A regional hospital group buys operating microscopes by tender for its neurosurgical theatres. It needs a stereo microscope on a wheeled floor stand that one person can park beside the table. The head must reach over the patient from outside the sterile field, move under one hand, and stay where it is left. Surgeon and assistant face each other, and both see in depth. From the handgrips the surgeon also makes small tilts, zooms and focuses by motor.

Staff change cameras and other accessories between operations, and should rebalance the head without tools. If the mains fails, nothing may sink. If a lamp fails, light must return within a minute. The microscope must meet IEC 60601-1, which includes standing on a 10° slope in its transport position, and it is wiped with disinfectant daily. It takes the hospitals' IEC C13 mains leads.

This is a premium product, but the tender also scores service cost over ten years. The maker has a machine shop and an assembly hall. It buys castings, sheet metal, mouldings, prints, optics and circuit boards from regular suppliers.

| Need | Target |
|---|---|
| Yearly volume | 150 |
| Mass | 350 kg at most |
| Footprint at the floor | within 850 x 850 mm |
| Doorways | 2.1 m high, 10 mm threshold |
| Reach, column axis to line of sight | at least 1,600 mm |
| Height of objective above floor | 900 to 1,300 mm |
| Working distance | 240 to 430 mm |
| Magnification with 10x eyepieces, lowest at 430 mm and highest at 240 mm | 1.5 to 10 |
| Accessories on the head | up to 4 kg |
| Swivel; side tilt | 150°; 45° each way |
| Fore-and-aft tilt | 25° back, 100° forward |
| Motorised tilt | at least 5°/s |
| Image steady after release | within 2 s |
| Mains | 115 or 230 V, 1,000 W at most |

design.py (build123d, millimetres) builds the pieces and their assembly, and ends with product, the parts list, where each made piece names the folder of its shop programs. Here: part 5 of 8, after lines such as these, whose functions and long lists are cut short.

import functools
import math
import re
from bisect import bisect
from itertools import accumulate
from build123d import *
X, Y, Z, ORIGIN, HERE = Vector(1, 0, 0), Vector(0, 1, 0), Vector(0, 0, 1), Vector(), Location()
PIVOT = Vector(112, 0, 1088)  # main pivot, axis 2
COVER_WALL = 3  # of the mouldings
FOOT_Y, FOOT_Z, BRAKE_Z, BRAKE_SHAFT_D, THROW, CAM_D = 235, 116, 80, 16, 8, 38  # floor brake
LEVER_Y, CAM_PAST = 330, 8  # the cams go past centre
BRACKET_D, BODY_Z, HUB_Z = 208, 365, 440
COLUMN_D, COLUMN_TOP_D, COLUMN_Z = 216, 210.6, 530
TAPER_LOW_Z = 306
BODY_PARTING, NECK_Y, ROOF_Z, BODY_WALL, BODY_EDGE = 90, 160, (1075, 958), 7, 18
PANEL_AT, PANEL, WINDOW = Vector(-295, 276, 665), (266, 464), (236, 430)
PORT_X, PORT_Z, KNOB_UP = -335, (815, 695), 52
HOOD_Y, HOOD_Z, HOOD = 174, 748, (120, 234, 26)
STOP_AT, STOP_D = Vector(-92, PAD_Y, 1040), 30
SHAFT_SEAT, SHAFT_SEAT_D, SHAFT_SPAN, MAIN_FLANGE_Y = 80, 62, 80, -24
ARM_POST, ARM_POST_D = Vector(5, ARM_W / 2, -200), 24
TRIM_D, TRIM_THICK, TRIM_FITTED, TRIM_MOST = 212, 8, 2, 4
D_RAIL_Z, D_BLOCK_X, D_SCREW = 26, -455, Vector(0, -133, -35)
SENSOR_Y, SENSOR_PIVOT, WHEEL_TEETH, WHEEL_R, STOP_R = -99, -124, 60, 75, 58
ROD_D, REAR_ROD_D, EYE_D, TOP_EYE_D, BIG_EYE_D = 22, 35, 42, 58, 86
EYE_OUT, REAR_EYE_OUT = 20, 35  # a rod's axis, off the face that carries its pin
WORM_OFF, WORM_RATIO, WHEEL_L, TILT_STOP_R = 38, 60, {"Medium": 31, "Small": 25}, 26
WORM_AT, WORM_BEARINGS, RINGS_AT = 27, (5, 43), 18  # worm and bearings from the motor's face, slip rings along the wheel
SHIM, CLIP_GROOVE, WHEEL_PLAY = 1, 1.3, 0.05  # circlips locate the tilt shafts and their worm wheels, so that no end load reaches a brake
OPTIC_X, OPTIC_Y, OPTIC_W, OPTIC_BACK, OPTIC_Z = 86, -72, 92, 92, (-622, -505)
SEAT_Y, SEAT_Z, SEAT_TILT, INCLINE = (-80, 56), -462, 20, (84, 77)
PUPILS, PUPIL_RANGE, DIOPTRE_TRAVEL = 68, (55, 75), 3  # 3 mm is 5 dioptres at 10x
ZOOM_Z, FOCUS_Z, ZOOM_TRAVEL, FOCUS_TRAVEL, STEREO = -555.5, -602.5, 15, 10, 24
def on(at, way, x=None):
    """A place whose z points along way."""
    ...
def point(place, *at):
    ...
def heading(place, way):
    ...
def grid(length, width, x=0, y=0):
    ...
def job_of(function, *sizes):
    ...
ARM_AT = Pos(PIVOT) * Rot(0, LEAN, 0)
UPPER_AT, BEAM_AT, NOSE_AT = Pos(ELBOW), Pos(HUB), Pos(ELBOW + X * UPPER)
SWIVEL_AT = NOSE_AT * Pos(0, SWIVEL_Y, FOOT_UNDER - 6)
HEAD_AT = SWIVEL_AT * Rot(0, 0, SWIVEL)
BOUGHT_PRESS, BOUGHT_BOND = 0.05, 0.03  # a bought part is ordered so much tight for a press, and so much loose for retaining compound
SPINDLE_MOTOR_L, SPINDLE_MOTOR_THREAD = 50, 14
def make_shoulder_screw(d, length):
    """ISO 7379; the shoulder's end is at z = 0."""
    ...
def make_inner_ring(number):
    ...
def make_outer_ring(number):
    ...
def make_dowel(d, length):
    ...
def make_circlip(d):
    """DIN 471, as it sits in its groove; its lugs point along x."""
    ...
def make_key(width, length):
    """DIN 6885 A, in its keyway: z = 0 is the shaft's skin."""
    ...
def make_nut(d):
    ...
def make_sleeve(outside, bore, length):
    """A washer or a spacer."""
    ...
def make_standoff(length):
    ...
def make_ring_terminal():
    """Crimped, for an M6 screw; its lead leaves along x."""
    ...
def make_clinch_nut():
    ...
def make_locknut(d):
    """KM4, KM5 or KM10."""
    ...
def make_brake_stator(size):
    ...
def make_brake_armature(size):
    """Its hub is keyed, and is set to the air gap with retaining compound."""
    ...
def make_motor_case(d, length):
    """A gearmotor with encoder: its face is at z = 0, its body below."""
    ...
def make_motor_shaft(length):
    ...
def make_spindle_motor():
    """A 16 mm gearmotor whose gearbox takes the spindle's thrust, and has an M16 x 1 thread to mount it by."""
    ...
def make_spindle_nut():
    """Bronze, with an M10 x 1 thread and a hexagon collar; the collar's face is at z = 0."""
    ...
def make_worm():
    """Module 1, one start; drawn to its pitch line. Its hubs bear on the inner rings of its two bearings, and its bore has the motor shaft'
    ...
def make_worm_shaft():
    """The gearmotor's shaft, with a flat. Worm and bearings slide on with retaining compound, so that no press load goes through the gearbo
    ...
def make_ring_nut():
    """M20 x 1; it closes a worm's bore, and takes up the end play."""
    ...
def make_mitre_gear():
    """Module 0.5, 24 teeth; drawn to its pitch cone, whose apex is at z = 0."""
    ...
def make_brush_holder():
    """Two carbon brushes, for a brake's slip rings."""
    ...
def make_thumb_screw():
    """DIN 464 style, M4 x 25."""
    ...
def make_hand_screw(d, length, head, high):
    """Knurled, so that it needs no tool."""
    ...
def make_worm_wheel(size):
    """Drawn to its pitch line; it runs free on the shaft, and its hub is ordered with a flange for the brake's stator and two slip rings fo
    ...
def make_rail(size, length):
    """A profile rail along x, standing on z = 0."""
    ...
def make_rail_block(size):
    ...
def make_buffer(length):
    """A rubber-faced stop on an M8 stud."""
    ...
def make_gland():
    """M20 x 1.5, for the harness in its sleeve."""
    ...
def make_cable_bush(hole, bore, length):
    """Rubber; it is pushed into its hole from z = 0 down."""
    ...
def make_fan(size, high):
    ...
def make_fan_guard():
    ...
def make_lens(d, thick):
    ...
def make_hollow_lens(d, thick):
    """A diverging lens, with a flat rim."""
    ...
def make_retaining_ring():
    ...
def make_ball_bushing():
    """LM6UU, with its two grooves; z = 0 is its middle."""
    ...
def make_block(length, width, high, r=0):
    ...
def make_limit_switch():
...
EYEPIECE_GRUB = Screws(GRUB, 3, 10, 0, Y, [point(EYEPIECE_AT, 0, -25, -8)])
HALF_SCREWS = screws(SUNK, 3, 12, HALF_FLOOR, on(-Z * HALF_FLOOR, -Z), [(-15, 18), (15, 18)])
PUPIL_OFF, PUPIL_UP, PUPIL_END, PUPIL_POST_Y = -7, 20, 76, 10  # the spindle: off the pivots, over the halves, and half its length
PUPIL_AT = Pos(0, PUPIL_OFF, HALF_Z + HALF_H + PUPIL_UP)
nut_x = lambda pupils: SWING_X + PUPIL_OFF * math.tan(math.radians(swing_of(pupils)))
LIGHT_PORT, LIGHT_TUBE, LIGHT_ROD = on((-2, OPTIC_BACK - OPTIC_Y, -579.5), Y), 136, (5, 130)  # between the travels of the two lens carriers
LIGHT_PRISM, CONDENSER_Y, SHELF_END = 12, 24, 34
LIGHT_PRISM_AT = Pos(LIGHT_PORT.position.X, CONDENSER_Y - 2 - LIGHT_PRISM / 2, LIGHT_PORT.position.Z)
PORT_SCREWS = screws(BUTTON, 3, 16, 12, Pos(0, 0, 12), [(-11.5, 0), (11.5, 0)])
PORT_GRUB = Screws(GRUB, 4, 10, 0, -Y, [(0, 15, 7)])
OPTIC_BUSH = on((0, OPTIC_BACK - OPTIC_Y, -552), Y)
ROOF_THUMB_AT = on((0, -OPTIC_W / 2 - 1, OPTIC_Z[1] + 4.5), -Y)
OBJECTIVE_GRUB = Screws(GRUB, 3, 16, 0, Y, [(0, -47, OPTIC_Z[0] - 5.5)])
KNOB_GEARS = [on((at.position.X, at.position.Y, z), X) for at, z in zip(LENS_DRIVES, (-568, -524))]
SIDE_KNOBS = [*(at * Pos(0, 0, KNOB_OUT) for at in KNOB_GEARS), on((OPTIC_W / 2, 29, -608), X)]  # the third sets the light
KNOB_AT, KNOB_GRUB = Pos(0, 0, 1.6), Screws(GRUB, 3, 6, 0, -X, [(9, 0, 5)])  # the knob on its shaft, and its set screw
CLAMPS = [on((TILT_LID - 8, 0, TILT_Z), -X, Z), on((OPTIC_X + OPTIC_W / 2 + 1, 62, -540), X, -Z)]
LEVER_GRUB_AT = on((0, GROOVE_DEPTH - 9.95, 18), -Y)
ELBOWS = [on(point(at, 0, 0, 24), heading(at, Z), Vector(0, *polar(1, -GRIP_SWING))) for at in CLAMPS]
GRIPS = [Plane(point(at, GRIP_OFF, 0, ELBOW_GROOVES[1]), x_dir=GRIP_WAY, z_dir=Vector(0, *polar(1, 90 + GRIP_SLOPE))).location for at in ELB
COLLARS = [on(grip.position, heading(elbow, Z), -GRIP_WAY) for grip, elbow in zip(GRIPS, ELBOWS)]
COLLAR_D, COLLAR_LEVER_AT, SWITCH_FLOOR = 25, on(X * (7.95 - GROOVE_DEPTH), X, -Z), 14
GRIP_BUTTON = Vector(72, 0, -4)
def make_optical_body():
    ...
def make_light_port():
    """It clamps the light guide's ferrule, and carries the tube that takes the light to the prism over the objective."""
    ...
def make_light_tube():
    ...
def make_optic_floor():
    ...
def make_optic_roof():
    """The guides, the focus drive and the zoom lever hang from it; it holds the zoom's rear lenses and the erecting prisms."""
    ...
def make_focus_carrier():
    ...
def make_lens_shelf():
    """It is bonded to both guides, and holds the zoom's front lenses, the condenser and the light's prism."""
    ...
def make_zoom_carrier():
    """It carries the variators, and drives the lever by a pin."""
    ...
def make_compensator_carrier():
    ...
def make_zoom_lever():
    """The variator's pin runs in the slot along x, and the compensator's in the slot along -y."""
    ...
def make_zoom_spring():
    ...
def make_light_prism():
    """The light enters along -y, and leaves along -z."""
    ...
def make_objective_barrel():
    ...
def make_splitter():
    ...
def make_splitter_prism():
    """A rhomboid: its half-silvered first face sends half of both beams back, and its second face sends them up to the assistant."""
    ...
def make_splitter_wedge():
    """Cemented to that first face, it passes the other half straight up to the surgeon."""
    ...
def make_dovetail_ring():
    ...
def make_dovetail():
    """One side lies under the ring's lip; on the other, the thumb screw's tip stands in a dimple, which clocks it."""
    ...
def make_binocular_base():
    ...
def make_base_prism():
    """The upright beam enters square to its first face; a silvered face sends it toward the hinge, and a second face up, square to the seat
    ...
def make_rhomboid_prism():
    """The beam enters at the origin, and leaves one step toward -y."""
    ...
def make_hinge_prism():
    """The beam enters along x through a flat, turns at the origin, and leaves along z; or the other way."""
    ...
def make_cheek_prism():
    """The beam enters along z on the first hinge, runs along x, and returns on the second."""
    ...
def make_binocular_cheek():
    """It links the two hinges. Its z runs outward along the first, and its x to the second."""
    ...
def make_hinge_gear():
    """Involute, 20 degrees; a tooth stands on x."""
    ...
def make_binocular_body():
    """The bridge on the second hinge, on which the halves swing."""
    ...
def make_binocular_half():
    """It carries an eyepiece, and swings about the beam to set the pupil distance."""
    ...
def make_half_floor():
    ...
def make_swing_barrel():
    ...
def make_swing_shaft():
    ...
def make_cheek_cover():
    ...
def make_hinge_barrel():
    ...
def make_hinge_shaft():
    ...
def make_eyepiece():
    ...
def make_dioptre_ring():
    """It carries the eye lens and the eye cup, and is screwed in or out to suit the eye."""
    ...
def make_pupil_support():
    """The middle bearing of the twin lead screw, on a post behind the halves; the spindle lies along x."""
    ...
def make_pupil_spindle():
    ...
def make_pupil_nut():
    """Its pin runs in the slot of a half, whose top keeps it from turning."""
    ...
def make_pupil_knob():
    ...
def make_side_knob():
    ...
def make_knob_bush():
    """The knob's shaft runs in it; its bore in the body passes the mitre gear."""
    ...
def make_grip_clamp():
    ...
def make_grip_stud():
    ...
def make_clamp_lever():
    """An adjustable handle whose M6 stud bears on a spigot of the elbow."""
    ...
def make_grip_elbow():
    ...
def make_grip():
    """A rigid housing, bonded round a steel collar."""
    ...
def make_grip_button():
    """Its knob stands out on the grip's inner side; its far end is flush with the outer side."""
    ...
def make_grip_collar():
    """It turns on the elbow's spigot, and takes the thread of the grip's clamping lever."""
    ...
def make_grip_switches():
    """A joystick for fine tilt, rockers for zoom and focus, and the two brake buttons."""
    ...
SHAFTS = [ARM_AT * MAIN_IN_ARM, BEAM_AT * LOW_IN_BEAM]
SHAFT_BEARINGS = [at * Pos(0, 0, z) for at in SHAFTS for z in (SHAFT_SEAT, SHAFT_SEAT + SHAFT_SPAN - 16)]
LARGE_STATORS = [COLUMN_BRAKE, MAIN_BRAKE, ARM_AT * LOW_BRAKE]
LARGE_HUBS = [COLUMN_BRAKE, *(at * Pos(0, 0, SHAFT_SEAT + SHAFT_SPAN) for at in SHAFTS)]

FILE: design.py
LOCKS = [MAIN_LOCK, ARM_AT * LOW_LOCK]
SENSOR_AT = ARM_AT * SENSOR_IN_ARM
LATCH_AT = SENSOR_AT * on((LEVER_NOSE, 0, 0), X)
ELBOW_BEARINGS = [UPPER_AT * on(Y * y, Y) for y in (ELBOW_Y[0], ELBOW_Y[1] - 14)]
NOSE_SHAFT = NOSE_AT * NOSE_SHAFT_AT
MEDIUM_BEARINGS = [*(UPPER_AT * on(Y * y, Y) for y in (CRANK_Y[0], CRANK_Y[1] - 12)), *(NOSE_AT * on(Y * y, -Y) for y in (HUB_Y[1], HUB_Y[0] + 20)), *(SWIVEL_AT * Pos(0, 0, z) for z in (-14, -52))]
END_WASHERS = [UPPER_AT * on(Y * CRANK_Y[1], Y), NOSE_AT * on(Y * (HUB_Y[0] + 8), -Y)]
PINS, AXLES = [*EYES, HEAD_AT * ARM_PINS[0]], [HEAD_AT * at for at in AXLE_PLACES]
PIN_BEARINGS, C_ARM_BEARINGS = ([at * Pos(0, 0, z) for at in pins for z in (5, far)] for pins, far in ((EYES, 29), (PINS[4:], 27)))
REAR_BEARINGS = [at * Pos(0, 0, z) for at in REAR_EYES for z in (15, 43)]
LINK_ENDS = [HEAD_AT * at for at in LINK_PINS]
RUNNERS = [HEAD_AT * at for at in SLIDES]
BAR_ENDS = [RUNNERS[0] * BAR_CAPS[0], RUNNERS[1] * BAR_CAPS[0], RUNNERS[0] * BAR_CAPS[1]]
PIVOT_BEARINGS = [at * Pos(0, 0, z) for at, far in zip(RUNNERS, (15, 27, 66)) for z in (6, far)]
PIVOT_WASHERS = [at * Pos(0, 0, z) for at, z in zip(RUNNERS, (22, SIDE_SHAFT_L))]
WHEELS, WORMS = [HEAD_AT * SIDE_WHEEL, HEAD_AT * TILT_WHEEL], [HEAD_AT * SIDE_MOTOR, HEAD_AT * TILT_MOTOR]
SIDE_BRAKE = WHEELS[0] * Pos(0, 0, WHEEL_L["Medium"])
SMALL_STATORS = [HEAD_AT * SWIVEL_BRAKE, WHEELS[1] * Pos(0, 0, WHEEL_L["Small"])]
SMALL_HUBS = [SWIVEL_AT * SWIVEL_BRAKE, SMALL_STATORS[1]]
OPTIC = HEAD_AT * OPTIC_AT
LENS_MOTORS, LENS_Z = [OPTIC * at for at in LENS_DRIVES], (FOCUS_Z, ZOOM_Z, COMPENSATOR_Z)
LENS_BUSHES = [OPTIC * Pos(x, y, z) * Rot(0, 0, 90 + math.copysign(90, x)) for z in LENS_Z for x, y in GUIDES]
ZOOM_LEVER = OPTIC * LEVER_PIVOT * Rot(0, 0, -math.degrees(math.atan2(ZOOM_U, LEVER_ARMS[0])))
MOUNTS = [HEAD_AT * at for at in SEATS]
CHEEKS = [at * Pos(HINGE) * Rot((90 - incline) / 2, 0, 0) for at, incline in zip(MOUNTS, INCLINE)]  # z toward the second hinge
TUBES = [at * Pos(0, 0, CHEEK_SPAN) * Rot((90 - incline) / 2, 0, 0) for at, incline in zip(CHEEKS, INCLINE)]  # z toward the eye
EYE_HALVES = [tube * at for tube in TUBES for at in HALVES]
OCULARS = [at * EYEPIECE_AT for at in EYE_HALVES]
PUPIL = TUBES[0] * PUPIL_AT
PUPIL_NUTS = [PUPIL * Pos(side * nut_x(PUPILS), 0, 0) for side in (-1, 1)]
LENS_KNOBS = [OPTIC * at for at in SIDE_KNOBS]
BASE_HINGES, CHEEK_HINGES, BODY_HINGES = ([at * on(ORIGIN, X * side, way) for at in frames for side in (-1, 1)] for frames, way in (([at * Pos(HINGE) for at in MOUNTS], Z), (CHEEKS, Z), (TUBES, -Z)))
HINGE_GEARS = [*BASE_HINGES, *(at * Rot(0, 0, 180 / GEAR_TEETH) for at in BODY_HINGES)]
PORT = OPTIC * LIGHT_PORT
BUSHES = [ARM_AT * ARM_BUSH, *(SENSOR_AT * at for at in SENSOR_BUSHES), BEAM_AT * COVER_BUSH]
HANDS = [HEAD_AT * at for at in CLAMPS]


# ================================================================ Words for the product

WHITE, DARK, RED = "#e3ebe4 paint", "#12141f paint", "#d3101c paint"
PALE, GREY, BLACK, ZINC = "#e3ebe4 plastic", "#aab3b6 plastic", "black plastic", "zinc steel"
ALU, CAST_ALU, SHEET_ALU, IRON = "aluminium 6061-T6", "aluminium A356", "aluminium 5052-H32", "cast iron"
MILD, SHAFT, FREE, SHEET, STAINLESS = "mild steel S235", "steel C45", "free-cutting steel 11SMnPb30", "steel DC01", "stainless steel 304"


def named(text):
    """'Pin-1..3, Post' is Pin-1, Pin-2, Pin-3 and Post-1."""
    found = [re.fullmatch(r"(.+?)(?:-(\d+)(?:\.\.(\d+))?)?", item).groups() for item in text.split(", ")]
    return [f"{name}-{n}" for name, first, last in found for n in range(int(first or 1), int(last or first or 1) + 1)]


def made(name, function, material, finish, folder=None):
    return {name: {"folder": folder or re.sub(r"\W", "_", name.lower()), "material": material, "finish": finish, "threads": job_of(function).threads}}


def bought(name, what, grams, finish="steel", function=None, *sizes, **words):
    return {name: {"bought": what, "grams": grams, "finish": finish, **({"threads": job_of(function, *sizes).threads} if function else {}), **words}}


def rings(inner, outer, what, grams=0):
    return {name: {"bought": what, **({"grams": grams / 2, "finish": "steel"} if grams else {})} for name in (inner, outer)}


def up(place):
    return heading(place, Z)


def put(text, way=None, travel=0, **words):
    return {"put": [text] if text[0] == "@" else named(text), **({"from": way, "travel": travel} if way else {}), **words}


def group(name, way, travel, *steps):
    """Built aside, then put in."""
    return [{"group": name, "steps": flat(*steps)}, put("@" + name, way, travel)]


def flat(*steps):
    return [step for item in steps for step in (flat(*item) if isinstance(item, list) else [item])]


def tighten(name, s, frame=HERE, turn=0, after=0):
    """One pattern of screws; turn counts the like patterns of that name before it, and after the other screws."""
    count = len(s.spots)
    return put(f"{name}-{after + turn * count + 1}..{after + (turn + 1) * count}", heading(frame, -s.way), s.length + 1)


def bearing(name, n, way, travel):
    return put(f"{name} inner-{n}, {name} outer-{n}", way, travel)


def joins(kind, first, second):
    a, b = named(first), named(second)
    return [[a[k * len(a) // max(len(a), len(b))], b[k * len(b) // max(len(a), len(b))], kind] for k in range(max(len(a), len(b)))]


def joint(name, kind, parent, child, place, axis, span=None, **words):
    return {"name": name, "type": kind, "on": parent, "moves": child, "at": place.position, "axis": heading(place, axis), **({"range": span} if span else {}), **words}


def hinge(*sizes, **words):
    return joint(sizes[0], "hinge", *sizes[1:], **words)


def slide(*sizes, **words):
    return joint(sizes[0], "slide", *sizes[1:], **words)


def via(body, frame, *points):
    """Points (x, y, z, dx, dy, dz) of a cable's way, in a frame."""
    return [[body, point(frame, *at[:3]), heading(frame, Vector(*at[3:]).normalized())] for at in points]


def plug(board, at, way=1):
    """A cable's point on a plug of a board in the column: it leaves the plug, or with way -1 comes to it."""
    return via("column", board, (*tuple(at)[:2], 9, 0, 0, way))


def cable(d, finish, *ways):
    return {"d": d, "finish": finish, "through": [at for way in ways for at in way]}


if __name__ == "__main__":
    assembly = Compound(children=[
        HERE * make_base(),  # Base-1
        *[at * make_castor_stem() for at in CASTORS],  # Castor stem
        *[at * make_castor_fork() for at in CASTORS],  # Castor fork
        *[at * WHEEL_AT * make_castor_wheel() for at in CASTORS],  # Castor wheel
        *[at * make_foot_guide() for at in FEET],  # Foot guide
        *[at * Pos(0, 0, FOOT_FLOOR) * make_foot_spring() for at in FEET],  # Foot spring
        *[at * make_foot_plunger() for at in FEET],  # Foot plunger
        *[at * Pos(0, 0, RAM_Z[1]) * make_sleeve(20, 10, PAD_SPRING_L) for at in FEET],  # Pad spring
        *[at * make_foot_ram() for at in FEET],  # Foot ram
        *RAM_SCREW.copies(*FEET),  # Ram screw
        *[at * make_floor_pad() for at in FEET],  # Floor pad
        *[at * make_brake_cam() for at in FEET],  # Brake cam
        *FOOT_SCREWS.copies(*FEET),  # Foot screw
        *CAM_SCREW.copies(*FEET),  # Cam screw
        HERE * make_brake_shaft(),  # Brake shaft-1
        HERE * make_brake_lever(),  # Brake lever-1
        *[Pos(0, y, BRAKE_Z - 13) * make_dowel(4, 26) for y in SHAFT_PINS],  # Shaft pin
        on((0, LEVER_Y + 21.5, BRAKE_Z), Y) * make_star_knob(),  # Star knob-1
        *[at * make_dowel(8, 20) for at in LEVER_PINS],  # Lever stop

        HERE * make_column_spindle(),  # Column spindle-1
        *SPINDLE_SCREWS.copies(HERE),  # Spindle screw
        Pos(0, 0, TAPER_LOW_Z) * make_inner_ring("32012"),  # Lower taper bearing cone-1
        Pos(0, 0, TAPER_LOW_Z) * make_outer_ring("32012"),  # Lower taper bearing cup-1
        Pos(0, 0, HUB_Z - 20) * make_inner_ring("32010"),  # Upper taper bearing cone-1
        Pos(0, 0, HUB_Z - 20) * make_outer_ring("32010"),  # Upper taper bearing cup-1
        HERE * make_bracket(),  # Bracket-1
        *[at * make_locknut(50) for at in LARGE_HUBS],  # Large locknut
        *[at * on((17.5, 0, 43.5), X, Z) * make_key(10, 25) for at in LARGE_HUBS],  # Large key
        *[at * make_brake_stator("Large") for at in LARGE_STATORS],  # Large brake stator
        *[at * make_brake_armature("Large") for at in LARGE_HUBS],  # Large brake armature
        *BRAKE_SCREWS.copies(*LARGE_STATORS[:2]),  # Brake screw
        HERE * make_column_housing(),  # Column housing-1
        *HOUSING_SCREWS.copies(HERE),  # Housing screw
        Pos(0, 0, COLUMN_Z) * make_column_cap(),  # Column cap-1
        *[copy for s in CAP_SCREWS for copy in s.copies(HERE)],  # Column cap screw
        GRILLE_AT * make_grille(),  # Grille-1
        *GRILLE_SCREWS.copies(HERE),  # Cover screw

        HERE * make_body(),  # Body-1
        *BODY_SCREWS.copies(HERE),  # Body screw
        SUPPLY_AT * make_power_supply(),  # Power supply-1
        *SUPPLY_SCREWS.copies(HERE),  # Supply screw
        HERE * make_supply_box(),  # Supply box-1
        *[on(at, -Y) * make_cover_block() for at in BOX_SCREWS.along(9)],  # Cover block
        *[on(at, FACE_SCREWS.way) * make_cover_block() for at in FACE_SCREWS.along(3)],  # Cover block
        *BOX_SCREWS.copies(HERE),  # Box screw
        BOX_FAN * make_fan(50, 10),  # Supply fan-1
        BOX_GUARD * make_fan_guard(),  # Fan guard-1
        *BOX_FAN_SCREWS.copies(HERE),  # Fan screw
        *[on(at, BOX_FAN_SCREWS.way) * make_nut(4) for at in BOX_FAN_SCREWS.along(BOX_FAN_SCREWS.grip)],  # Plain nut
        HERE * make_push_handle(),  # Push handle-1
        *[at * make_handle_post() for at in HANDLE_PLACES],  # Handle post
        on(HANDLE_LINE[0], X) * make_handle_plug(),  # Handle plug-1
        on(HANDLE_LINE[-1], X) * make_handle_end(),  # Handle end-1
        *HANDLE_SCREWS.copies(*HANDLE_PLACES),  # Handle screw
        CHASSIS_ON * make_chassis(),  # Chassis-1
        *CHASSIS_SCREWS.copies(HERE),  # Chassis screw
        *[at * make_lamp_module() for at in LAMPS],  # Xenon lamp
        *[at * make_lamp_cartridge() for at in LAMPS],  # Lamp cartridge
        *[at * make_ballast() for at in BALLASTS],  # Lamp ballast
        *[unit * on(at, -Z) * make_clinch_nut() for unit, s in UNITS for at in s.along(5)],  # Clinch nut
        *LAMP_SCREWS.copies(*LAMPS),  # Lamp screw
        *BALLAST_SCREWS.copies(*BALLASTS),  # Lamp screw
        *[at * Pos(x, y, -10) * make_standoff(10) for at in BOARDS for x, y in grid(*BOARD_HOLES)],  # Chassis standoff
        BOARDS[0] * make_board(),  # Brake board-1
        *[at * make_board() for at in BOARDS[1:]],  # Motor board
        PROCESSOR_AT * make_board(),  # Processor board-1
        *BOARD_SCREWS.copies(*BOARDS, PROCESSOR_AT),  # Board screw
        PANEL_ON * make_rear_panel(),  # Rear panel-1
        *PANEL_SCREWS.copies(HERE),  # Panel screw
        PANEL_ON * make_lamp_door(),  # Lamp door-1
        *[on(at, -Y) * make_clinch_nut() for at in DOOR_SCREWS.along(4)],  # Clinch nut
        *DOOR_SCREWS.copies(HERE),  # Panel screw
        *[on((x, PANEL_AT.Y + y, PULL_Z), Y) * make_pull_handle() for x, y in zip(PULL_X, (4, 2))],  # Pull handle
        *[copy for s in PULL_SCREWS for copy in s.copies(HERE)],  # Pull handle screw
        *EARTH_SCREW.copies(HERE),  # Earth screw
        *EARTH_STUD.copies(HERE),  # Earth stud
        *[at * make_ring_terminal() for at in EARTH_LUGS],  # Earth terminal
        *[at * make_sleeve(11, 6.4, SERRATED) for at in EARTH_WASHERS],  # Earth washer
        *[EARTH_WASHERS[3] * Pos(0, 0, SERRATED + z) * make_nut(6) for z in (0, 5.2)],  # Earth nut
        INLET_AT * make_mains_inlet(),  # Mains inlet-1
        SWITCH_AT * make_mains_switch(),  # Mains switch-1
        PEDAL_AT * make_pedal_socket(),  # Pedal socket-1
        *[on((PORT_X, PANEL_AT.Y + 4, z + KNOB_UP), Y) * make_control_knob() for z in PORT_Z],  # Control knob
        DISPLAY_KNOB * Pos(0, 0, 1) * make_control_knob(),  # Control knob
        *[at * make_fan(80, 15) for at in HOODS],  # Lamp fan
        *FAN_SCREWS.copies(*HOODS),  # Fan screw
        *[at * make_hood() for at in HOODS],  # Hood
        *[at * Pos(spot.X, spot.Y, 0) * make_sleeve(8, 4.3, HOOD[2] - HOOD_SHEET) for at in HOODS for spot in HOOD_SCREWS.spots],  # Hood spacer
        *HOOD_SCREWS.copies(*HOODS),  # Hood screw
        HOOK_AT * make_cable_hook(),  # Cable hook-1
        *HOOK_SCREW.copies(HERE),  # Panel screw
        *FRONT_SCREW.copies(HERE),  # Panel screw
        HOOK_AT * Pos(0, 0, -4.7) * make_nut(4),  # Plain nut
        DISPLAY_AT * make_display_housing(),  # Display housing-1

        BACKING_AT * make_backing_plate(),  # Backing plate-1
        *BACKING_SCREWS.copies(HERE),  # Backing screw
        *[Pos(at) * make_sleeve(12, 6.4, COVER_WALL) for at in DISPLAY_SCREWS.along(DISPLAY_SCREWS.grip)],  # Display sleeve
        *DISPLAY_SCREWS.copies(HERE),  # Display screw
        FACE_AT * make_display_panel(),  # Display panel-1
        FACE_AT * make_display_bezel(),  # Display bezel-1
        *FACE_SCREWS.copies(HERE),  # Display panel screw
        *[PROCESSOR_AT * Pos(x, y, -12) * make_standoff(12) for x, y in grid(*BOARD_HOLES)],  # Display standoff
        FACE_AT * Pos(*SCREEN_AT) * make_screen(),  # Screen-1
        FACE_AT * Pos(*KEYPAD_AT) * make_block(190, 84, 1, 4),  # Keypad-1
        *[at * make_display_key() for at in DISPLAY_KEYS],  # Display key
        DISPLAY_KNOB * make_potentiometer(18, 13, 3, 16),  # Potentiometer-1
        on(PIVOT + Y * NECK_Y, Y) * make_brake_cover(),  # Brake cover-1
        *[copy for s in COVER_SCREWS for copy in s.copies(HERE)],  # Brake cover screw
        on(STOP_AT, -Y) * make_stop_post(),  # Stop post-1
        on(LEAN_BUFFER, -Z) * make_buffer(16),  # Forward buffer-1
        LOCKS[0] * make_plunger_body(),  # Arm lock-1
        LOCKS[0] * make_plunger_pin(53),  # Arm lock pin-1

        ARM_AT * make_vertical_arm(),  # Vertical arm-1
        *[at * make_pivot_shaft() for at in SHAFTS],  # Pivot shaft
        *FLANGE_SCREWS.copies(*SHAFTS),  # Flange screw
        *[at * make_inner_ring("6010") for at in SHAFT_BEARINGS],  # Pivot bearing inner
        *[at * make_outer_ring("6010") for at in SHAFT_BEARINGS],  # Pivot bearing outer
        ARM_AT * MAIN_CAP * make_main_cap(),  # Main cap-1
        *MAIN_CAP_SCREWS.copies(ARM_AT * MAIN_CAP),  # Arm cap screw
        ARM_AT * LOW_CAP * make_lower_cap(),  # Lower cap-1
        *LOW_CAP_SCREWS.copies(ARM_AT * LOW_CAP),  # Arm cap screw
        ARM_AT * make_front_arm_sleeve(),  # Front arm sleeve-1
        ARM_AT * make_rear_arm_sleeve(),  # Rear arm sleeve-1
        *[copy for s in SLEEVE_SCREWS for copy in s.copies(ARM_AT)],  # Cover screw
        ARM_AT * on(ARM_POST, Y) * make_arm_post(),  # Arm post-1
        *[copy for s in ARM_SCREWS for copy in s.copies(ARM_AT)],  # Arm screw
        ARM_AT * BACK_BUFFER * make_buffer(22),  # Back buffer-1
        ARM_AT * LOW_IN_ARM * make_hub_housing(),  # Hub housing-1
        *LOW_BRAKE_SCREWS.copies(LARGE_STATORS[2]),  # Hub screw
        ARM_AT * LOW_IN_ARM * Pos(STOP_R, 0, SHAFT_SEAT - 10) * make_dowel(12, 32),  # Hub stop pin-1
        LOCKS[1] * make_plunger_body(),  # Beam lock-1
        LOCKS[1] * make_plunger_pin(62),  # Beam lock pin-1
        SENSOR_AT * make_sensor_box(),  # Sensor box-1
        *SENSOR_SCREWS.copies(ARM_AT),  # Sensor box screw
        SENSOR_AT * make_sensor_lid(),  # Sensor lid-1
        *SENSOR_LID_SCREWS.copies(SENSOR_AT),  # Sensor lid screw
        SENSOR_AT * make_sensor_lever(),  # Sensor lever-1
        SENSOR_AT * Pos(SENSOR_PIVOT, 0, SENSOR_BOX[3]) * make_shoulder_screw(8, 10),  # Sensor pivot-1
        LATCH_AT * make_solenoid(),  # Solenoid-1
        LATCH_AT * make_latch(),  # Solenoid latch-1
        LATCH_AT * Pos(0, 0, -LATCH_BUSH_L) * make_sleeve(12 + BOUGHT_PRESS, 8.03, LATCH_BUSH_L),  # Latch bush-1
        *[SENSOR_AT * on((SENSOR_SPRING_X, side * 6, -12), Y * side) * make_centring_spring() for side in (-1, 1)],  # Centring spring
        *[SENSOR_AT * Pos(SENSOR_STOP_X, side * SENSOR_STOP_Y, SENSOR_BOX[3] - 12) * make_dowel(6, 20) for side in (-1, 1)],  # Sensor stop
        *[SENSOR_AT * at * make_limit_switch() for at in SENSOR_SWITCHES],  # Imbalance switch
        *SWITCH_SCREW.copies(*(SENSOR_AT * at for at in SENSOR_SWITCHES), *(BEAM_AT * at for at in D_SWITCHES)),  # Switch screw

        BEAM_AT * make_beam(),  # Beam-1
        BEAM_AT * make_beam_plate(),  # Beam plate-1
        BEAM_AT * make_drive_cover(),  # Drive cover-1
        *DRIVE_COVER_SCREWS.copies(BEAM_AT),  # Panel screw
        BEAM_AT * WHEEL_IN_BEAM * make_wheel_spacer(),  # Wheel spacer-1
        BEAM_AT * WHEEL_IN_BEAM * make_toothed_wheel(),  # Toothed wheel-1
        *WHEEL_SCREWS.copies(BEAM_AT * WHEEL_IN_BEAM),  # Toothed wheel screw
        BEAM_AT * D_RAIL_AT * make_rail(25, D_RAIL_L),  # D rail-1
        BEAM_AT * D_BLOCK_AT * make_rail_block(25),  # D rail block-1
        *D_RAIL_SCREWS.copies(BEAM_AT * D_RAIL_AT),  # D rail screw
        *[BEAM_AT * at * make_limit_switch() for at in D_SWITCHES],  # Limit switch
        *[BEAM_AT * at * Pos(0, 0, -D_STOP_L / 2) * make_dowel(D_STOP_D, D_STOP_L) for at in D_STOPS],  # D stop
        *[BEAM_AT * at * make_motor_mount() for at in D_MOUNTS],  # Drive mount
        *D_MOUNT_SCREWS.copies(*(BEAM_AT * at for at in D_MOUNTS)),  # Drive mount screw
        *D_MOUNT_GRUB.copies(BEAM_AT * D_MOUNTS[0]),  # Drive set screw
        BEAM_AT * D_MOTOR_AT * make_motor_case(28, 100),  # D motor-1
        BEAM_AT * D_MOTOR_AT * make_motor_shaft(20),  # D motor shaft-1
        BEAM_AT * LEAD_SCREW_AT * make_thrust_bearing(),  # Thrust bearing-1
        BEAM_AT * LEAD_SCREW_AT * make_lead_screw(),  # Lead screw-1
        BEAM_AT * LEAD_SCREW_AT * make_coupling(),  # Coupling-1
        *[copy for s in COUPLING_SCREWS for copy in s.copies(BEAM_AT * LEAD_SCREW_AT)],  # Drive set screw
        BEAM_AT * on(D_SCREW + X * D_NUT_X, X) * make_lead_nut(),  # Lead nut-1
        BEAM_AT * make_nut_dog(),  # Nut dog-1
        BEAM_AT * INNER_AT * make_weight_plate(),  # Weight plate-1
        *D_BLOCK_SCREWS.copies(BEAM_AT),  # D block screw
        *D_DOG_SCREWS.copies(BEAM_AT),  # Dog screw
        *[BEAM_AT * at * make_weight_segment() for at in SEGMENTS],  # Weight segment
        *INNER_SCREWS.copies(BEAM_AT),  # Segment screw
        BEAM_AT * OUTER_AT * make_outer_weight(),  # Weight disc-1
        *OUTER_SCREWS.copies(BEAM_AT),  # Weight screw
        *[BEAM_AT * TRIM_AT * Pos(0, 0, k * TRIM_THICK) * make_trim_disc() for k in range(TRIM_FITTED)],  # Trim disc
        *[BEAM_AT * on(at, -TRIM_SCREWS.way) * make_hand_screw(8, TRIM_SCREWS.length, 30, 8) for at in TRIM_SCREWS.spots],  # Trim screw
        BEAM_AT * make_drum_front(),  # Drum front-1
        BEAM_AT * make_drum_band(),  # Drum band-1
        BEAM_AT * make_drum_back(),  # Drum back-1
        BEAM_AT * DRUM_RIMS[2] * make_drum_bumper(),  # Drum bumper-1
        *[BEAM_AT * Pos(s.spots[0]) * make_sleeve(6, 4.3, 5) for s in DRUM_SCREWS],  # Drum sleeve
        *[copy for s in DRUM_SCREWS[1:] for copy in s.copies(BEAM_AT)],  # Drum screw
        BEAM_AT * on(DRUM_SCREWS[0].spots[0], -Z) * make_hand_screw(4, 12, 12, 9),  # Drum hand screw-1
        BEAM_AT * make_beam_cover(),  # Beam cover-1
        *BEAM_COVER_SCREWS.copies(BEAM_AT),  # Beam cover screw

        UPPER_AT * make_elbow_block(),  # Elbow block-1
        UPPER_AT * make_upper_arm(),  # Upper arm-1
        UPPER_AT * TUBE_PIN * Pos(0, 0, 2) * make_dowel(8, 80),  # Tube pin-1
        UPPER_AT * NECK_AT * make_nose_hub(),  # Nose hub-1
        UPPER_AT * NECK_PIN * make_dowel(6, 8),  # Neck pin-1
        UPPER_AT * NECK_AT * make_access_plate(),  # Access plate-1
        *[copy for s in NECK_SCREWS for copy in s.copies(UPPER_AT)],  # Access plate screw
        UPPER_AT * PLATE_AT * make_connector_plate(),  # Connector plate-1
        *PLATE_SCREWS.copies(UPPER_AT),  # Connector plate screw
        *[at * make_gland() for at in (UPPER_AT * PLATE_AT * Pos(0, 0, 8), ARM_AT * ARM_GLAND)],  # Cable gland
        *[at * make_cable_bush(10, 6, 6) for at in BUSHES],  # Cable bush
        OPTIC * OPTIC_BUSH * make_cable_bush(16, 10, 5),  # Wide cable bush-1
        UPPER_AT * ELBOW_AT * make_elbow_shaft(),  # Elbow shaft-1
        *ELBOW_SCREWS.copies(UPPER_AT * ELBOW_AT),  # Elbow screw
        *[at * make_inner_ring("6007") for at in ELBOW_BEARINGS],  # Elbow bearing inner
        *[at * make_outer_ring("6007") for at in ELBOW_BEARINGS],  # Elbow bearing outer
        UPPER_AT * SPACER_AT * make_elbow_spacer(),  # Elbow spacer-1
        UPPER_AT * SPACER_PIN * Pos(0, 0, 2) * make_dowel(8, 70),  # Spacer pin-1
        UPPER_AT * PITCH_STOP * Pos(0, 0, -12) * make_dowel(12, 32),  # Pitch stop pin-1
        UPPER_AT * PITCH_STOP * Pos(0, 0, -12) * make_sleeve(STOP_BUSH_D, 11.8, 12),  # Pitch buffer-1
        *[at * make_inner_ring("6005") for at in MEDIUM_BEARINGS],  # Bearing 6005 inner
        *[at * make_outer_ring("6005") for at in MEDIUM_BEARINGS],  # Bearing 6005 outer
        *[at * make_end_washer() for at in END_WASHERS],  # End washer
        *END_SCREW.copies(*END_WASHERS),  # End screw
        UPPER_AT * make_bell_crank(),  # Bell crank-1
        UPPER_AT * on(Y * (CRANK_Y[1] + 7), Y) * make_crank_plug(),  # Crank plug-1
        NOSE_AT * on(Y * HUB_Y[0], -Y) * make_hub_plug(),  # Hub plug-1
        NOSE_AT * make_nose_link(),  # Nose link-1
        NOSE_SHAFT * make_nose_shaft(),  # Nose shaft-1
        *NOSE_SHAFT_SCREWS.copies(NOSE_SHAFT),  # Nose shaft screw
        NOSE_AT * make_nose_cover(),  # Nose cover-1
        *NOSE_COVER_SCREWS.copies(NOSE_AT),  # Nose cover screw

        along_rod(LEVEL_EYES[0], EYE_OUT, ROD_START) * make_levelling_rod(),  # Levelling rod-1
        along_rod(LEVEL_EYES[0], EYE_OUT, ROD_START) * make_rod_collar(),  # Rod collar-1
        along_rod(TOP_EYES[0], EYE_OUT, ROD_START) * make_top_rod(),  # Top rod-1
        *[along_rod(at, EYE_OUT, eye_flat(EYE_D)) * make_rod_end() for at in EYES],  # Rod end
        *[at * make_rod_eye() for at in EYES],  # Rod eye
        *[at * Pos(0, 0, 46) * make_eye_cap() for at in EYES],  # Eye cap
        *[at * make_pin_spacer() for at in PINS],  # Pin spacer
        *[at * Pos(0, 0, 11) * make_bearing_spacer() for at in EYES],  # Bearing spacer
        *[at * Pos(0, 0, 13) * make_short_bearing_spacer() for at in PINS[4:]],  # Short bearing spacer
        *[at * make_shoulder_screw(12, 35) for at in PINS],  # Link pin
        *[at * make_inner_ring("6901") for at in PIN_BEARINGS],  # Bearing 6901 inner
        *[at * make_outer_ring("6901") for at in PIN_BEARINGS],  # Bearing 6901 outer
        *[at * make_inner_ring("6001") for at in C_ARM_BEARINGS],  # Bearing 6001 inner
        *[at * make_outer_ring("6001") for at in C_ARM_BEARINGS],  # Bearing 6001 outer
        *[at * make_strap(14) for at in LEVEL_STRAPS],  # Wide strap
        *[at * make_strap(5) for at in TOP_STRAPS],  # Narrow strap
        REAR_EYES[0] * make_bottom_eye(),  # Bottom eye-1
        REAR_EYES[0] * Pos(0, 0, 71) * make_bottom_eye_cap(),  # Bottom eye cap-1
        REAR_ROD_AT * make_rod_socket(),  # Rod socket-1
        REAR_ROD_AT * make_rod_stem(),  # Rod stem-1
        REAR_ROD_AT * make_rod_grip(),  # Rod sleeve-1
        REAR_ROD_AT * make_rod_nut(),  # Rod nut-1
        REAR_ROD_AT * Pos(0, 0, NUT_END) * make_rear_rod(),  # Rear rod-1
        along_rod(REAR_EYES[1], REAR_EYE_OUT, eye_flat(TOP_EYE_D)) * make_rear_rod_end(),  # Rear rod end-1
        REAR_EYES[1] * make_top_eye(),  # Top eye-1
        *[at * make_rear_pin_spacer() for at in REAR_EYES],  # Rear pin spacer
        *[at * Pos(0, 0, 27) * make_rear_bearing_spacer() for at in REAR_EYES],  # Rear bearing spacer
        *[at * make_shoulder_screw(20, 55) for at in REAR_EYES],  # Rear pin
        *[at * make_inner_ring("6004") for at in REAR_BEARINGS],  # Bearing 6004 inner
        *[at * make_outer_ring("6004") for at in REAR_BEARINGS],  # Bearing 6004 outer

        SWIVEL_AT * make_swivel_spindle(),  # Swivel spindle-1
        *SPINDLE_FLANGE_SCREWS.copies(SWIVEL_AT),  # Swivel spindle screw
        HEAD_AT * make_swivel_housing(),  # Swivel housing-1
        HEAD_AT * SWIVEL_PIN * make_dowel(5, 16),  # Swivel stop pin-1
        SWIVEL_AT * on(-Z * 52, -Z) * make_locknut(25),  # Small locknut-1
        *[at * on((10, 0, 19.5), X, Z) * make_key(6, 12) for at in SMALL_HUBS],  # Small key
        *[at * make_brake_stator("Small") for at in SMALL_STATORS],  # Small brake stator
        *[at * make_brake_armature("Small") for at in SMALL_HUBS],  # Small brake armature
        *SMALL_BRAKE_SCREWS.copies(*SMALL_STATORS),  # Small brake screw
        SIDE_BRAKE * on((10, 0, 21.5), X, Z) * make_key(6, 12),  # Medium key-1
        SIDE_BRAKE * make_brake_stator("Medium"),  # Medium brake stator-1
        SIDE_BRAKE * make_brake_armature("Medium"),  # Medium brake armature-1
        *MEDIUM_BRAKE_SCREWS.copies(SIDE_BRAKE),  # Medium brake screw
        HEAD_AT * make_yoke(),  # Yoke-1
        *YOKE_SCREWS.copies(HEAD_AT),  # Yoke screw
        HEAD_AT * make_yoke_cover(),  # Yoke cover-1
        HEAD_AT * make_yoke_box(),  # Yoke box-1
        HEAD_AT * LOOM_ELBOW * make_loom_elbow(),  # Loom elbow-1
        HEAD_AT * LOOM_CLAMP * make_loom_clamp(),  # Loom clamp-1
        *LOOM_CLAMP_SCREW.copies(HEAD_AT),  # Panel screw
        *[HEAD_AT * at * make_loom_tie() for at in LOOM_TIES],  # Loom tie
        *YOKE_COVER_SCREWS.copies(HEAD_AT),  # Yoke cover screw
        HEAD_AT * on(ROCKER_AT, -Y) * make_rocker(),  # Slide rocker
        HEAD_AT * on((0, -47, -122), -Y) * make_balance_button(),  # Balance button-1
        *[at * make_inner_ring("6804") for at in PIVOT_BEARINGS],  # Bearing 6804 inner
        *[at * make_outer_ring("6804") for at in PIVOT_BEARINGS],  # Bearing 6804 outer
        RUNNERS[0] * make_upper_pivot(),  # Upper pivot-1
        RUNNERS[1] * make_side_tilt_shaft(),  # Side tilt shaft-1
        RUNNERS[2] * make_tilt_shaft(),  # Tilt shaft-1
        RUNNERS[3] * make_slide_riser(),  # Slide riser-1
        HEAD_AT * TILT_STOPS[0] * make_dowel(8, 20),  # Side stop pin-1
        HEAD_AT * TILT_STOPS[1] * make_dowel(8, 14),  # Tilt stop pin-1
        *[at * make_pivot_washer() for at in PIVOT_WASHERS],  # Pivot washer
        *SMALL_END_SCREW.copies(*PIVOT_WASHERS),  # Pivot screw
        WHEELS[0] * make_worm_wheel("Medium"),  # Side worm wheel-1
        WHEELS[1] * make_worm_wheel("Small"),  # Tilt worm wheel-1

        WHEELS[0] * make_sleeve(23.5, 20.1, SHIM),  # Shaft shim-1
        *[at * Pos(0, 0, z) * make_circlip(20) for at, z in ((RUNNERS[1], SIDE_CLIPS[0]), (RUNNERS[1], SIDE_CLIPS[1]), (RUNNERS[2], TILT_CLIP))],  # Shaft circlip
        *[at * make_worm() for at in WORMS],  # Worm
        *[at * make_motor_case(22, 72) for at in WORMS],  # Tilt motor
        *[at * make_worm_shaft() for at in WORMS],  # Tilt motor shaft
        *[at * Pos(0, 0, z) * make_inner_ring("626") for at in WORMS for z in WORM_BEARINGS],  # Bearing 626 inner
        *[at * Pos(0, 0, z) * make_outer_ring("626") for at in WORMS for z in WORM_BEARINGS],  # Bearing 626 outer
        *[at * Pos(0, 0, WORM_BEARINGS[1] + 6) * make_ring_nut() for at in WORMS],  # Ring nut
        *[HEAD_AT * at * make_brush_holder() for at in BRUSHES],  # Brush holder
        *[copy for s in MOTOR_GRUBS for copy in s.copies(HEAD_AT)],  # Motor set screw
        RUNNERS[0] * make_upper_bar(),  # Upper bar-1
        RUNNERS[1] * make_lower_bar(),  # Lower bar-1
        RUNNERS[2] * make_b_slide(),  # B slide-1
        RUNNERS[3] * make_a_slide(),  # A slide-1
        RUNNERS[2] * make_slide_cap(),  # Slide cap-1
        RUNNERS[2] * B_ROCKER * make_rocker(),  # Slide rocker
        RUNNERS[3] * A_PLATE_AT * make_a_slide_plate(),  # A slide plate-1
        RUNNERS[3] * A_PLATE_AT * Pos(*A_ROCKER, 2) * make_rocker(),  # Slide rocker
        *A_PLATE_SCREWS.copies(RUNNERS[3]),  # Slide end screw
        *[at * make_bar_cap() for at in BAR_ENDS],  # Bar cap
        *BAR_CAP_SCREWS.copies(*BAR_ENDS),  # Slide end screw
        *[at * RAIL_IN_SLIDE * make_rail(15, RAIL_L) for at in RUNNERS],  # Slide rail
        *[at * RAIL_IN_SLIDE * make_rail_block(15) for at in RUNNERS],  # Slide rail block
        *rail_screws(RAIL_L).copies(*(at * RAIL_IN_SLIDE for at in RUNNERS)),  # Slide rail screw
        *[at * make_carriage() for at in RUNNERS],  # Nut plate
        *BLOCK_SCREWS.copies(*RUNNERS),  # Block screw
        *[at * SLIDE_MOTOR * make_spindle_motor() for at in RUNNERS],  # Slide motor
        *[at * SLIDE_MOTOR * make_motor_shaft(92) for at in RUNNERS],  # Slide spindle
        *[at * SLIDE_NUT * make_spindle_nut() for at in RUNNERS],  # Slide nut
        *SLIDE_GRUB.copies(*RUNNERS),  # Motor set screw
        *RISER_SCREWS.copies(HEAD_AT),  # Riser screw
        HEAD_AT * make_c_arm(),  # C-arm-1
        HEAD_AT * make_c_arm_cover(),  # C-arm cover-1
        *C_COVER_SCREWS.copies(HEAD_AT),  # C-arm cover screw
        HEAD_AT * make_tilt_link(),  # Tilt link-1
        *[at * make_link_spacer() for at in LINK_ENDS],  # Link spacer
        *[at * Pos(0, 0, -LINK_PIN_SUNK) * make_shoulder_screw(8, 12) for at in LINK_ENDS],  # Tilt link pin
        *[at * Pos(0, 0, 3) * make_inner_ring("608") for at in LINK_ENDS],  # Bearing 608 inner
        *[at * Pos(0, 0, 3) * make_outer_ring("608") for at in LINK_ENDS],  # Bearing 608 outer
        HEAD_AT * make_tilt_housing(),  # Tilt housing-1
        *[at * make_head_axle() for at in AXLES],  # Head axle
        *[at * AXLE_PIN * Pos(0, 0, 1) * make_dowel(6, 32) for at in AXLES],  # Axle pin
        *[at * Pos(0, 0, z) * make_inner_ring("32004") for at in AXLES for z in AXLE_BEARINGS],  # Axle bearing cone
        *[at * Pos(0, 0, z) * make_outer_ring("32004") for at in AXLES for z in AXLE_BEARINGS],  # Axle bearing cup
        *[at * Pos(0, 0, AXLE_BEARINGS[1] + 15) * make_locknut(20) for at in AXLES],  # Axle locknut
        HEAD_AT * make_tilt_lid(),  # Tilt lid-1
        *TILT_LID_SCREWS.copies(HEAD_AT),  # Tilt lid screw

        OPTIC * make_optical_body(),  # Optical body-1
        *OPTIC_SCREWS.copies(HEAD_AT),  # Optical body screw
        OPTIC * make_optic_floor(),  # Optic floor-1
        *FLOOR_SCREWS.copies(HEAD_AT),  # Optic plate screw
        OPTIC * make_optic_roof(),  # Optic roof-1
        *ROOF_SCREWS.copies(HEAD_AT),  # Optic plate screw
        *[OPTIC * Pos(x, y, OPTIC_Z[0] - 5) * make_dowel(6, GUIDE_L) for x, y in GUIDES],  # Guide rod
        OPTIC * make_lens_shelf(),  # Lens shelf-1
        OPTIC * Pos(0, 0, FOCUS_Z) * make_focus_carrier(),  # Focus carrier-1
        OPTIC * Pos(0, 0, ZOOM_Z) * make_zoom_carrier(),  # Zoom carrier-1
        OPTIC * Pos(0, 0, COMPENSATOR_Z) * make_compensator_carrier(),  # Compensator carrier-1
        *[at * make_ball_bushing() for at in LENS_BUSHES],  # Ball bushing
        *[at * on(Z * side * CLIP_Z, Z * side, X) * make_circlip(12) for at in LENS_BUSHES for side in (-1, 1)],  # Bushing circlip
        ZOOM_LEVER * Pos(0, 0, 0.05) * make_zoom_lever(),  # Zoom lever-1
        ZOOM_LEVER * make_shoulder_screw(5, 4),  # Zoom lever pivot-1
        *[OPTIC * at * Pos(0, 0, -7.5) * make_dowel(PIN_D, 12) for at in ZOOM_PINS],  # Zoom pin
        OPTIC * ZOOM_STOP * make_dowel(PIN_D, 36),  # Zoom stop pin-1
        OPTIC * Pos(0, ZOOM_STOP.position.Y, ZOOM_SPRING_Z) * make_zoom_spring(),  # Zoom spring-1
        *[at * make_motor_case(16, SPINDLE_MOTOR_L) for at in LENS_MOTORS],  # Lens motor
        *[at * make_motor_shaft(LENS_SPINDLE_L) for at in LENS_MOTORS],  # Lens spindle
        *[at * Pos(0, 0, abs(z - drive.position.Z) - CARRIER_Z) * make_spindle_nut() for at, drive, z in zip(LENS_MOTORS, LENS_DRIVES, LENS_Z)],  # Lens nut
        OPTIC * Pos(0, 0, FOCUS_Z + CARRIER_Z - 9) * make_lens(52, 8),  # Focus lens-1
        *[OPTIC * Pos(x, 0, SHELF_Z[1] - ZOOM_THICK[0]) * make_lens(FRONT_D, ZOOM_THICK[0]) for x in CHANNELS],  # Front zoom lens
        *[OPTIC * Pos(x, 0, ZOOM_Z + CARRIER_Z - ZOOM_THICK[1]) * make_hollow_lens(ZOOM_D, ZOOM_THICK[1]) for x in CHANNELS],  # Zoom lens
        *[OPTIC * Pos(x, 0, COMPENSATOR_Z - COMPENSATOR_DROP - ZOOM_THICK[2] / 2) * make_lens(ZOOM_D, ZOOM_THICK[2]) for x in CHANNELS],  # Compensator lens
        *[OPTIC * Pos(x, 0, REAR_LENS_Z) * make_hollow_lens(ZOOM_D, ZOOM_THICK[3]) for x in CHANNELS],  # Rear zoom lens
        *[OPTIC * Pos(x, 0, ERECTOR_Z[0]) * make_dowel(ERECTOR_D, ERECTOR_Z[1] - ERECTOR_Z[0]) for x in CHANNELS],  # Erecting prism
        OPTIC * OBJECTIVE_AT * make_objective_barrel(),  # Objective barrel-1
        *OBJECTIVE_GRUB.copies(OPTIC),  # Objective screw
        OPTIC * OBJECTIVE_AT * Pos(0, 0, OBJECTIVE_LIP) * make_hollow_lens(57, OBJECTIVE_THICK),  # Objective lens-1
        OPTIC * OBJECTIVE_AT * Pos(0, 0, OBJECTIVE_LIP + OBJECTIVE_THICK) * make_retaining_ring(),  # Retaining ring-1
        PORT * make_light_port(),  # Light port-1
        PORT * make_light_tube(),  # Light tube-1
        PORT * Pos(0, 0, 2 - LIGHT_ROD[1]) * make_sleeve(LIGHT_ROD[0] - 0.1, 0, LIGHT_ROD[1]),  # Light rod-1
        PORT * on(Z * (CONDENSER_Y + 5 - LIGHT_PORT.position.Y), -Z) * make_lens(10, 5),  # Condenser lens-1
        OPTIC * LIGHT_PRISM_AT * make_light_prism(),  # Light prism-1
        *PORT_SCREWS.copies(PORT),  # Port screw
        *PORT_GRUB.copies(PORT),  # Port set screw
        *[OPTIC * Pos(at.position) * make_mitre_gear() for at in KNOB_GEARS],  # Spindle gear
        *[OPTIC * at * make_mitre_gear() for at in KNOB_GEARS],  # Knob gear
        *[OPTIC * at * Pos(0, 0, 4) * make_dowel(6, 40) for at in KNOB_GEARS],  # Knob shaft
        *[at * make_knob_bush() for at in LENS_KNOBS[:2]],  # Knob bush
        LENS_KNOBS[2] * make_potentiometer(12, 6, 4, 11),  # Light potentiometer-1
        *[at * KNOB_AT * make_side_knob() for at in LENS_KNOBS],  # Side knob
        *KNOB_GRUB.copies(*(at * KNOB_AT for at in LENS_KNOBS)),  # Knob screw
        HEAD_AT * make_splitter(),  # Splitter-1
        OPTIC * make_splitter_prism(),  # Splitter prism-1
        OPTIC * make_splitter_wedge(),  # Splitter wedge-1
        *SPLITTER_SCREWS.copies(HEAD_AT),  # Splitter screw
        *[at * RING_AT * make_dovetail_ring() for at in MOUNTS],  # Dovetail ring
        *SEAT_SCREWS.copies(*MOUNTS),  # Dovetail screw
        *[at * make_dovetail() for at in MOUNTS],  # Dovetail
        *DOVETAIL_SCREWS.copies(*MOUNTS),  # Dovetail screw
        *[at * THUMB_AT * make_thumb_screw() for at in MOUNTS],  # Thumb screw
        OPTIC * ROOF_THUMB_AT * make_thumb_screw(),  # Thumb screw
        *[at * make_binocular_base() for at in MOUNTS],  # Binocular base
        *[at * Pos(x, 0, 0) * make_base_prism() for at in MOUNTS for x in CHANNELS],  # Base prism
        *[at * Pos(0, 0, x) * make_hinge_prism() for hinges, x in ((BASE_HINGES, STEREO / 2), (BODY_HINGES, SWING_X)) for at in hinges],  # Hinge prism
        *[at * Pos(0, 0, TUBE_LENS_X) * make_lens(ROD_PRISM_D, 5) for at in BASE_HINGES],  # Tube lens
        *[at * Pos(x, 0, 0) * make_hinge_barrel() for x in (0, CHEEK_SPAN) for at in CHEEK_HINGES],  # Hinge barrel
        *[at * make_hinge_shaft() for at in (*BASE_HINGES, *BODY_HINGES)],  # Hinge shaft
        *[at * Pos(0, 0, GEAR_X) * make_hinge_gear() for at in HINGE_GEARS],  # Hinge gear
        *[at * make_binocular_cheek() for at in CHEEK_HINGES],  # Binocular cheek
        *[at * make_cheek_prism() for at in CHEEK_HINGES],  # Cheek prism
        *[at * make_cheek_cover() for at in CHEEK_HINGES],  # Cheek cover
        *[at * make_binocular_body() for at in TUBES],  # Binocular body
        *[tube * at * make_swing_barrel() for tube in TUBES for at in SWINGS],  # Swing barrel
        *[at * make_swing_shaft() for at in EYE_HALVES],  # Swing shaft
        *[at * make_half_floor() for at in EYE_HALVES],  # Half floor
        *[at * make_binocular_half() for at in EYE_HALVES],  # Binocular half
        *HALF_SCREWS.copies(*EYE_HALVES),  # Half screw
        *[at * Pos(0, 0, 0.1) * make_rhomboid_prism() for at in EYE_HALVES],  # Half prism
        *EYEPIECE_GRUB.copies(*EYE_HALVES),  # Eyepiece screw
        *[at * make_eyepiece() for at in OCULARS],  # Eyepiece
        *[at * make_dioptre_ring() for at in OCULARS],  # Dioptre ring
        *[at * Pos(0, 0, 48) * make_lens(27.95, 7) for at in OCULARS],  # Eyepiece lens
        PUPIL * make_pupil_support(),  # Pupil support-1
        PUPIL * on(ORIGIN, X) * make_pupil_spindle(),  # Pupil spindle-1
        *[at * make_pupil_nut() for at in PUPIL_NUTS],  # Pupil nut
        *[PUPIL * on(X * side * (PUPIL_END - 10), X * side) * make_pupil_knob() for side in (-1, 1)],  # Pupil knob
        HANDS[1] * make_grip_stud(),  # Grip stud-1
        *[at * make_grip_clamp() for at in HANDS],  # Grip clamp
        *[at * on((0, -22.5, 6), Y) * make_dowel(5, 45) for at in HANDS],  # Clamp pin
        *[at * LEVER_GRUB_AT * make_clamp_lever() for at in HANDS],  # Clamp lever
        *[HEAD_AT * at * COLLAR_LEVER_AT * make_clamp_lever() for at in COLLARS],  # Clamp lever
        *[HEAD_AT * at * make_grip_collar() for at in COLLARS],  # Grip collar
        *[HEAD_AT * at * make_grip_elbow() for at in ELBOWS],  # Grip elbow
        *[HEAD_AT * at * make_grip() for at in GRIPS],  # Grip
        *[HEAD_AT * at * make_grip_switches() for at in GRIPS],  # Grip switches
        *[HEAD_AT * on(point(at, GRIP_BUTTON), -heading(elbow, Z)) * make_grip_button() for at, elbow in zip(GRIPS, ELBOWS)],  # Grip button
    ])

    SLIDE_DRIVE = "DC motor 16 mm 24 V 6 W with encoder, gearbox 84:1 with M16 x 1 mounting thread, thrust bearing and M6 x 1 lead screw, 92 long, with flanged bronze nut"
    LENS_DRIVE = "DC motor 16 mm 24 V 6 W with encoder, gearbox 29:1, thrust bearing, M6 x 1 lead screw, 68 long, with flanged bronze nut, and mitre gears 1:1 for a hand knob"
    TILT_MOTOR_NAME, WORM_SET = "DC motor 22 mm 24 V 10 W with encoder and gearbox 84:1", "worm reducer set, module 1, 60:1, with two slip rings"
    D_MOTOR_NAME, D_SCREW_NAME = "DC motor 28 mm 24 V 30 W with encoder and gearbox 43:1", "trapezoidal lead screw Tr16 x 4 with bronze nut"
    LARGE_BRAKE, MEDIUM_BRAKE, SMALL_BRAKE = (f"permanent-magnet brake 24 V {watts} W, {torque} N m, holds without current" for watts, torque in ((34, 72), (18, 15), (12, 10)))
    CASTOR, PLUNGER, TORQUE_HINGE = "swivel castor 80 mm, M12 stem, 150 kg", "indexing plunger M20 x 1.5 with rest position, hardened pin 12 x ", "hollow-shaft torque hinge 22 mm, 0.75 N m"
    SOLENOID, D_GUIDE, GUIDE = "locking solenoid 24 V 6 W at 25% duty, with hardened bolt 8 mm, stroke 6 mm, and return spring", "profile rail guide size 25", "miniature profile rail guide size 15"
    LAMP = "xenon lamp module 300 W with plug-in cartridge, fan 24 V 3 W, heat filter, dimmer, door switch and thermal cut-out"
    SWING_HINGE, PUPIL_SCREW = "hollow-shaft torque hinge 22 mm, 0.15 N m, with end stops", "twin lead screw M6 x 1, left and right hand, with middle bearing and two nuts"
    BINOCULARS, SIDES = ("main", "rear"), ((-1, "left"), (1, "right"))
    HALF_NAMES = [f"{which} {hand} half" for which in BINOCULARS for _, hand in SIDES]
    CHEEK_NAMES = [f"{which} {hand} cheek" for which in BINOCULARS for _, hand in SIDES]
    SLIDE_NAMES = [("upper C slide", "upper pivot", "upper bar", "upper C spindle"), ("C slide", "lower pivot", "lower bar", "C spindle"), ("B slide", "tilt shaft", "B slide", "B spindle"), ("A slide", "B slide", "head", "A spindle")]
    SLIDE_DRIVES = [f"Slide motor-{n}, Slide spindle-{n}, Slide nut-{n}" for n in range(1, 5)]

    def slide_steps(k):
        """Rail, nut plate and drive of a balance slide."""
        at, n = RUNNERS[k], k + 1
        return [put(f"Slide rail-{n}, Slide rail block-{n}", up(at), 30), tighten("Slide rail screw", rail_screws(RAIL_L), at, k), put(f"Nut plate-{n}", up(at), 30),
                put(SLIDE_DRIVES[k], heading(at, X), 180), tighten("Motor set screw", SLIDE_GRUB, at, k, 2),
                put(("Upper pivot", "Side tilt shaft", "Tilt shaft", "Slide riser")[k], up(at), 10), tighten("Block screw", BLOCK_SCREWS, at, k)]

    def brake_steps(size, k):
        hub, stator = (places[k] for places in {"Large": (LARGE_HUBS, LARGE_STATORS), "Medium": ([SIDE_BRAKE], [SIDE_BRAKE]), "Small": (SMALL_HUBS, SMALL_STATORS)}[size])
        n, screw = k + 1, (f"{size} brake screw", SMALL_BRAKE_SCREWS, stator, k) if size != "Large" else ("Brake screw", BRAKE_SCREWS, stator, k) if k < 2 else ("Hub screw", LOW_BRAKE_SCREWS, stator)
        return [put(f"{size} key-{n}", path=[heading(hub, X) * 7, up(hub) * 50]), put(f"{size} brake stator-{n}, {size} brake armature-{n}", up(hub), 64), tighten(*screw)]

    def pin_bearings(k):
        name, spacer, n = ("Bearing 6901", "Bearing spacer", k + 1) if k < len(EYES) else ("Bearing 6001", "Short bearing spacer", k + 1 - len(EYES))
        return [bearing(name, 2 * n - 1, -up(PINS[k]), 10), put(f"{spacer}-{n}", up(PINS[k]), 38), bearing(name, 2 * n, up(PINS[k]), 20)]

    def axle(n):
        return [put(f"Head axle-{n}", AWAY, AXLE_SEAT + 2), put(f"Axle pin-{n}", -up(AXLES[n - 1] * AXLE_PIN), 40)]

    def eye_steps(k):
        at = EYES[k]
        return [put(f"Rod end-{k + 1}", heading(at, -X), 24), *group(f"eye {k + 1}", heading(at, -X), 14, put(f"Rod eye-{k + 1}"), *pin_bearings(k))]

    def bushings(k):
        """Into the carrier of focus, zoom or compensator."""
        return [put(f"Ball bushing-{2 * k + 1}..{2 * k + 2}", Z, 17), [put(f"Bushing circlip-{4 * k + n}", Z * (-1) ** n, 5) for n in range(1, 5)]]

    def lens_knob(n):
        return group(f"knob {n}", RIGHT, 36, put(f"Knob shaft-{n}"), put(f"Knob gear-{n}", -RIGHT, 10), put(f"Knob bush-{n}", RIGHT, 34), put(f"Side knob-{n}", RIGHT, 12), tighten("Knob screw", KNOB_GRUB, LENS_KNOBS[n - 1], n - 1))

    def worm_steps(n, travel):
        """The motor goes in from above; the worm and its second bearing from below."""
        return [put(f"Tilt motor-{n}, Tilt motor shaft-{n}", Z, travel), put(f"Worm-{n}", -Z, 70), bearing("Bearing 626", 2 * n, -Z, 38), put(f"Ring nut-{n}", -Z, 32),
                put(f"Brush holder-{n}", -Z, 34)]
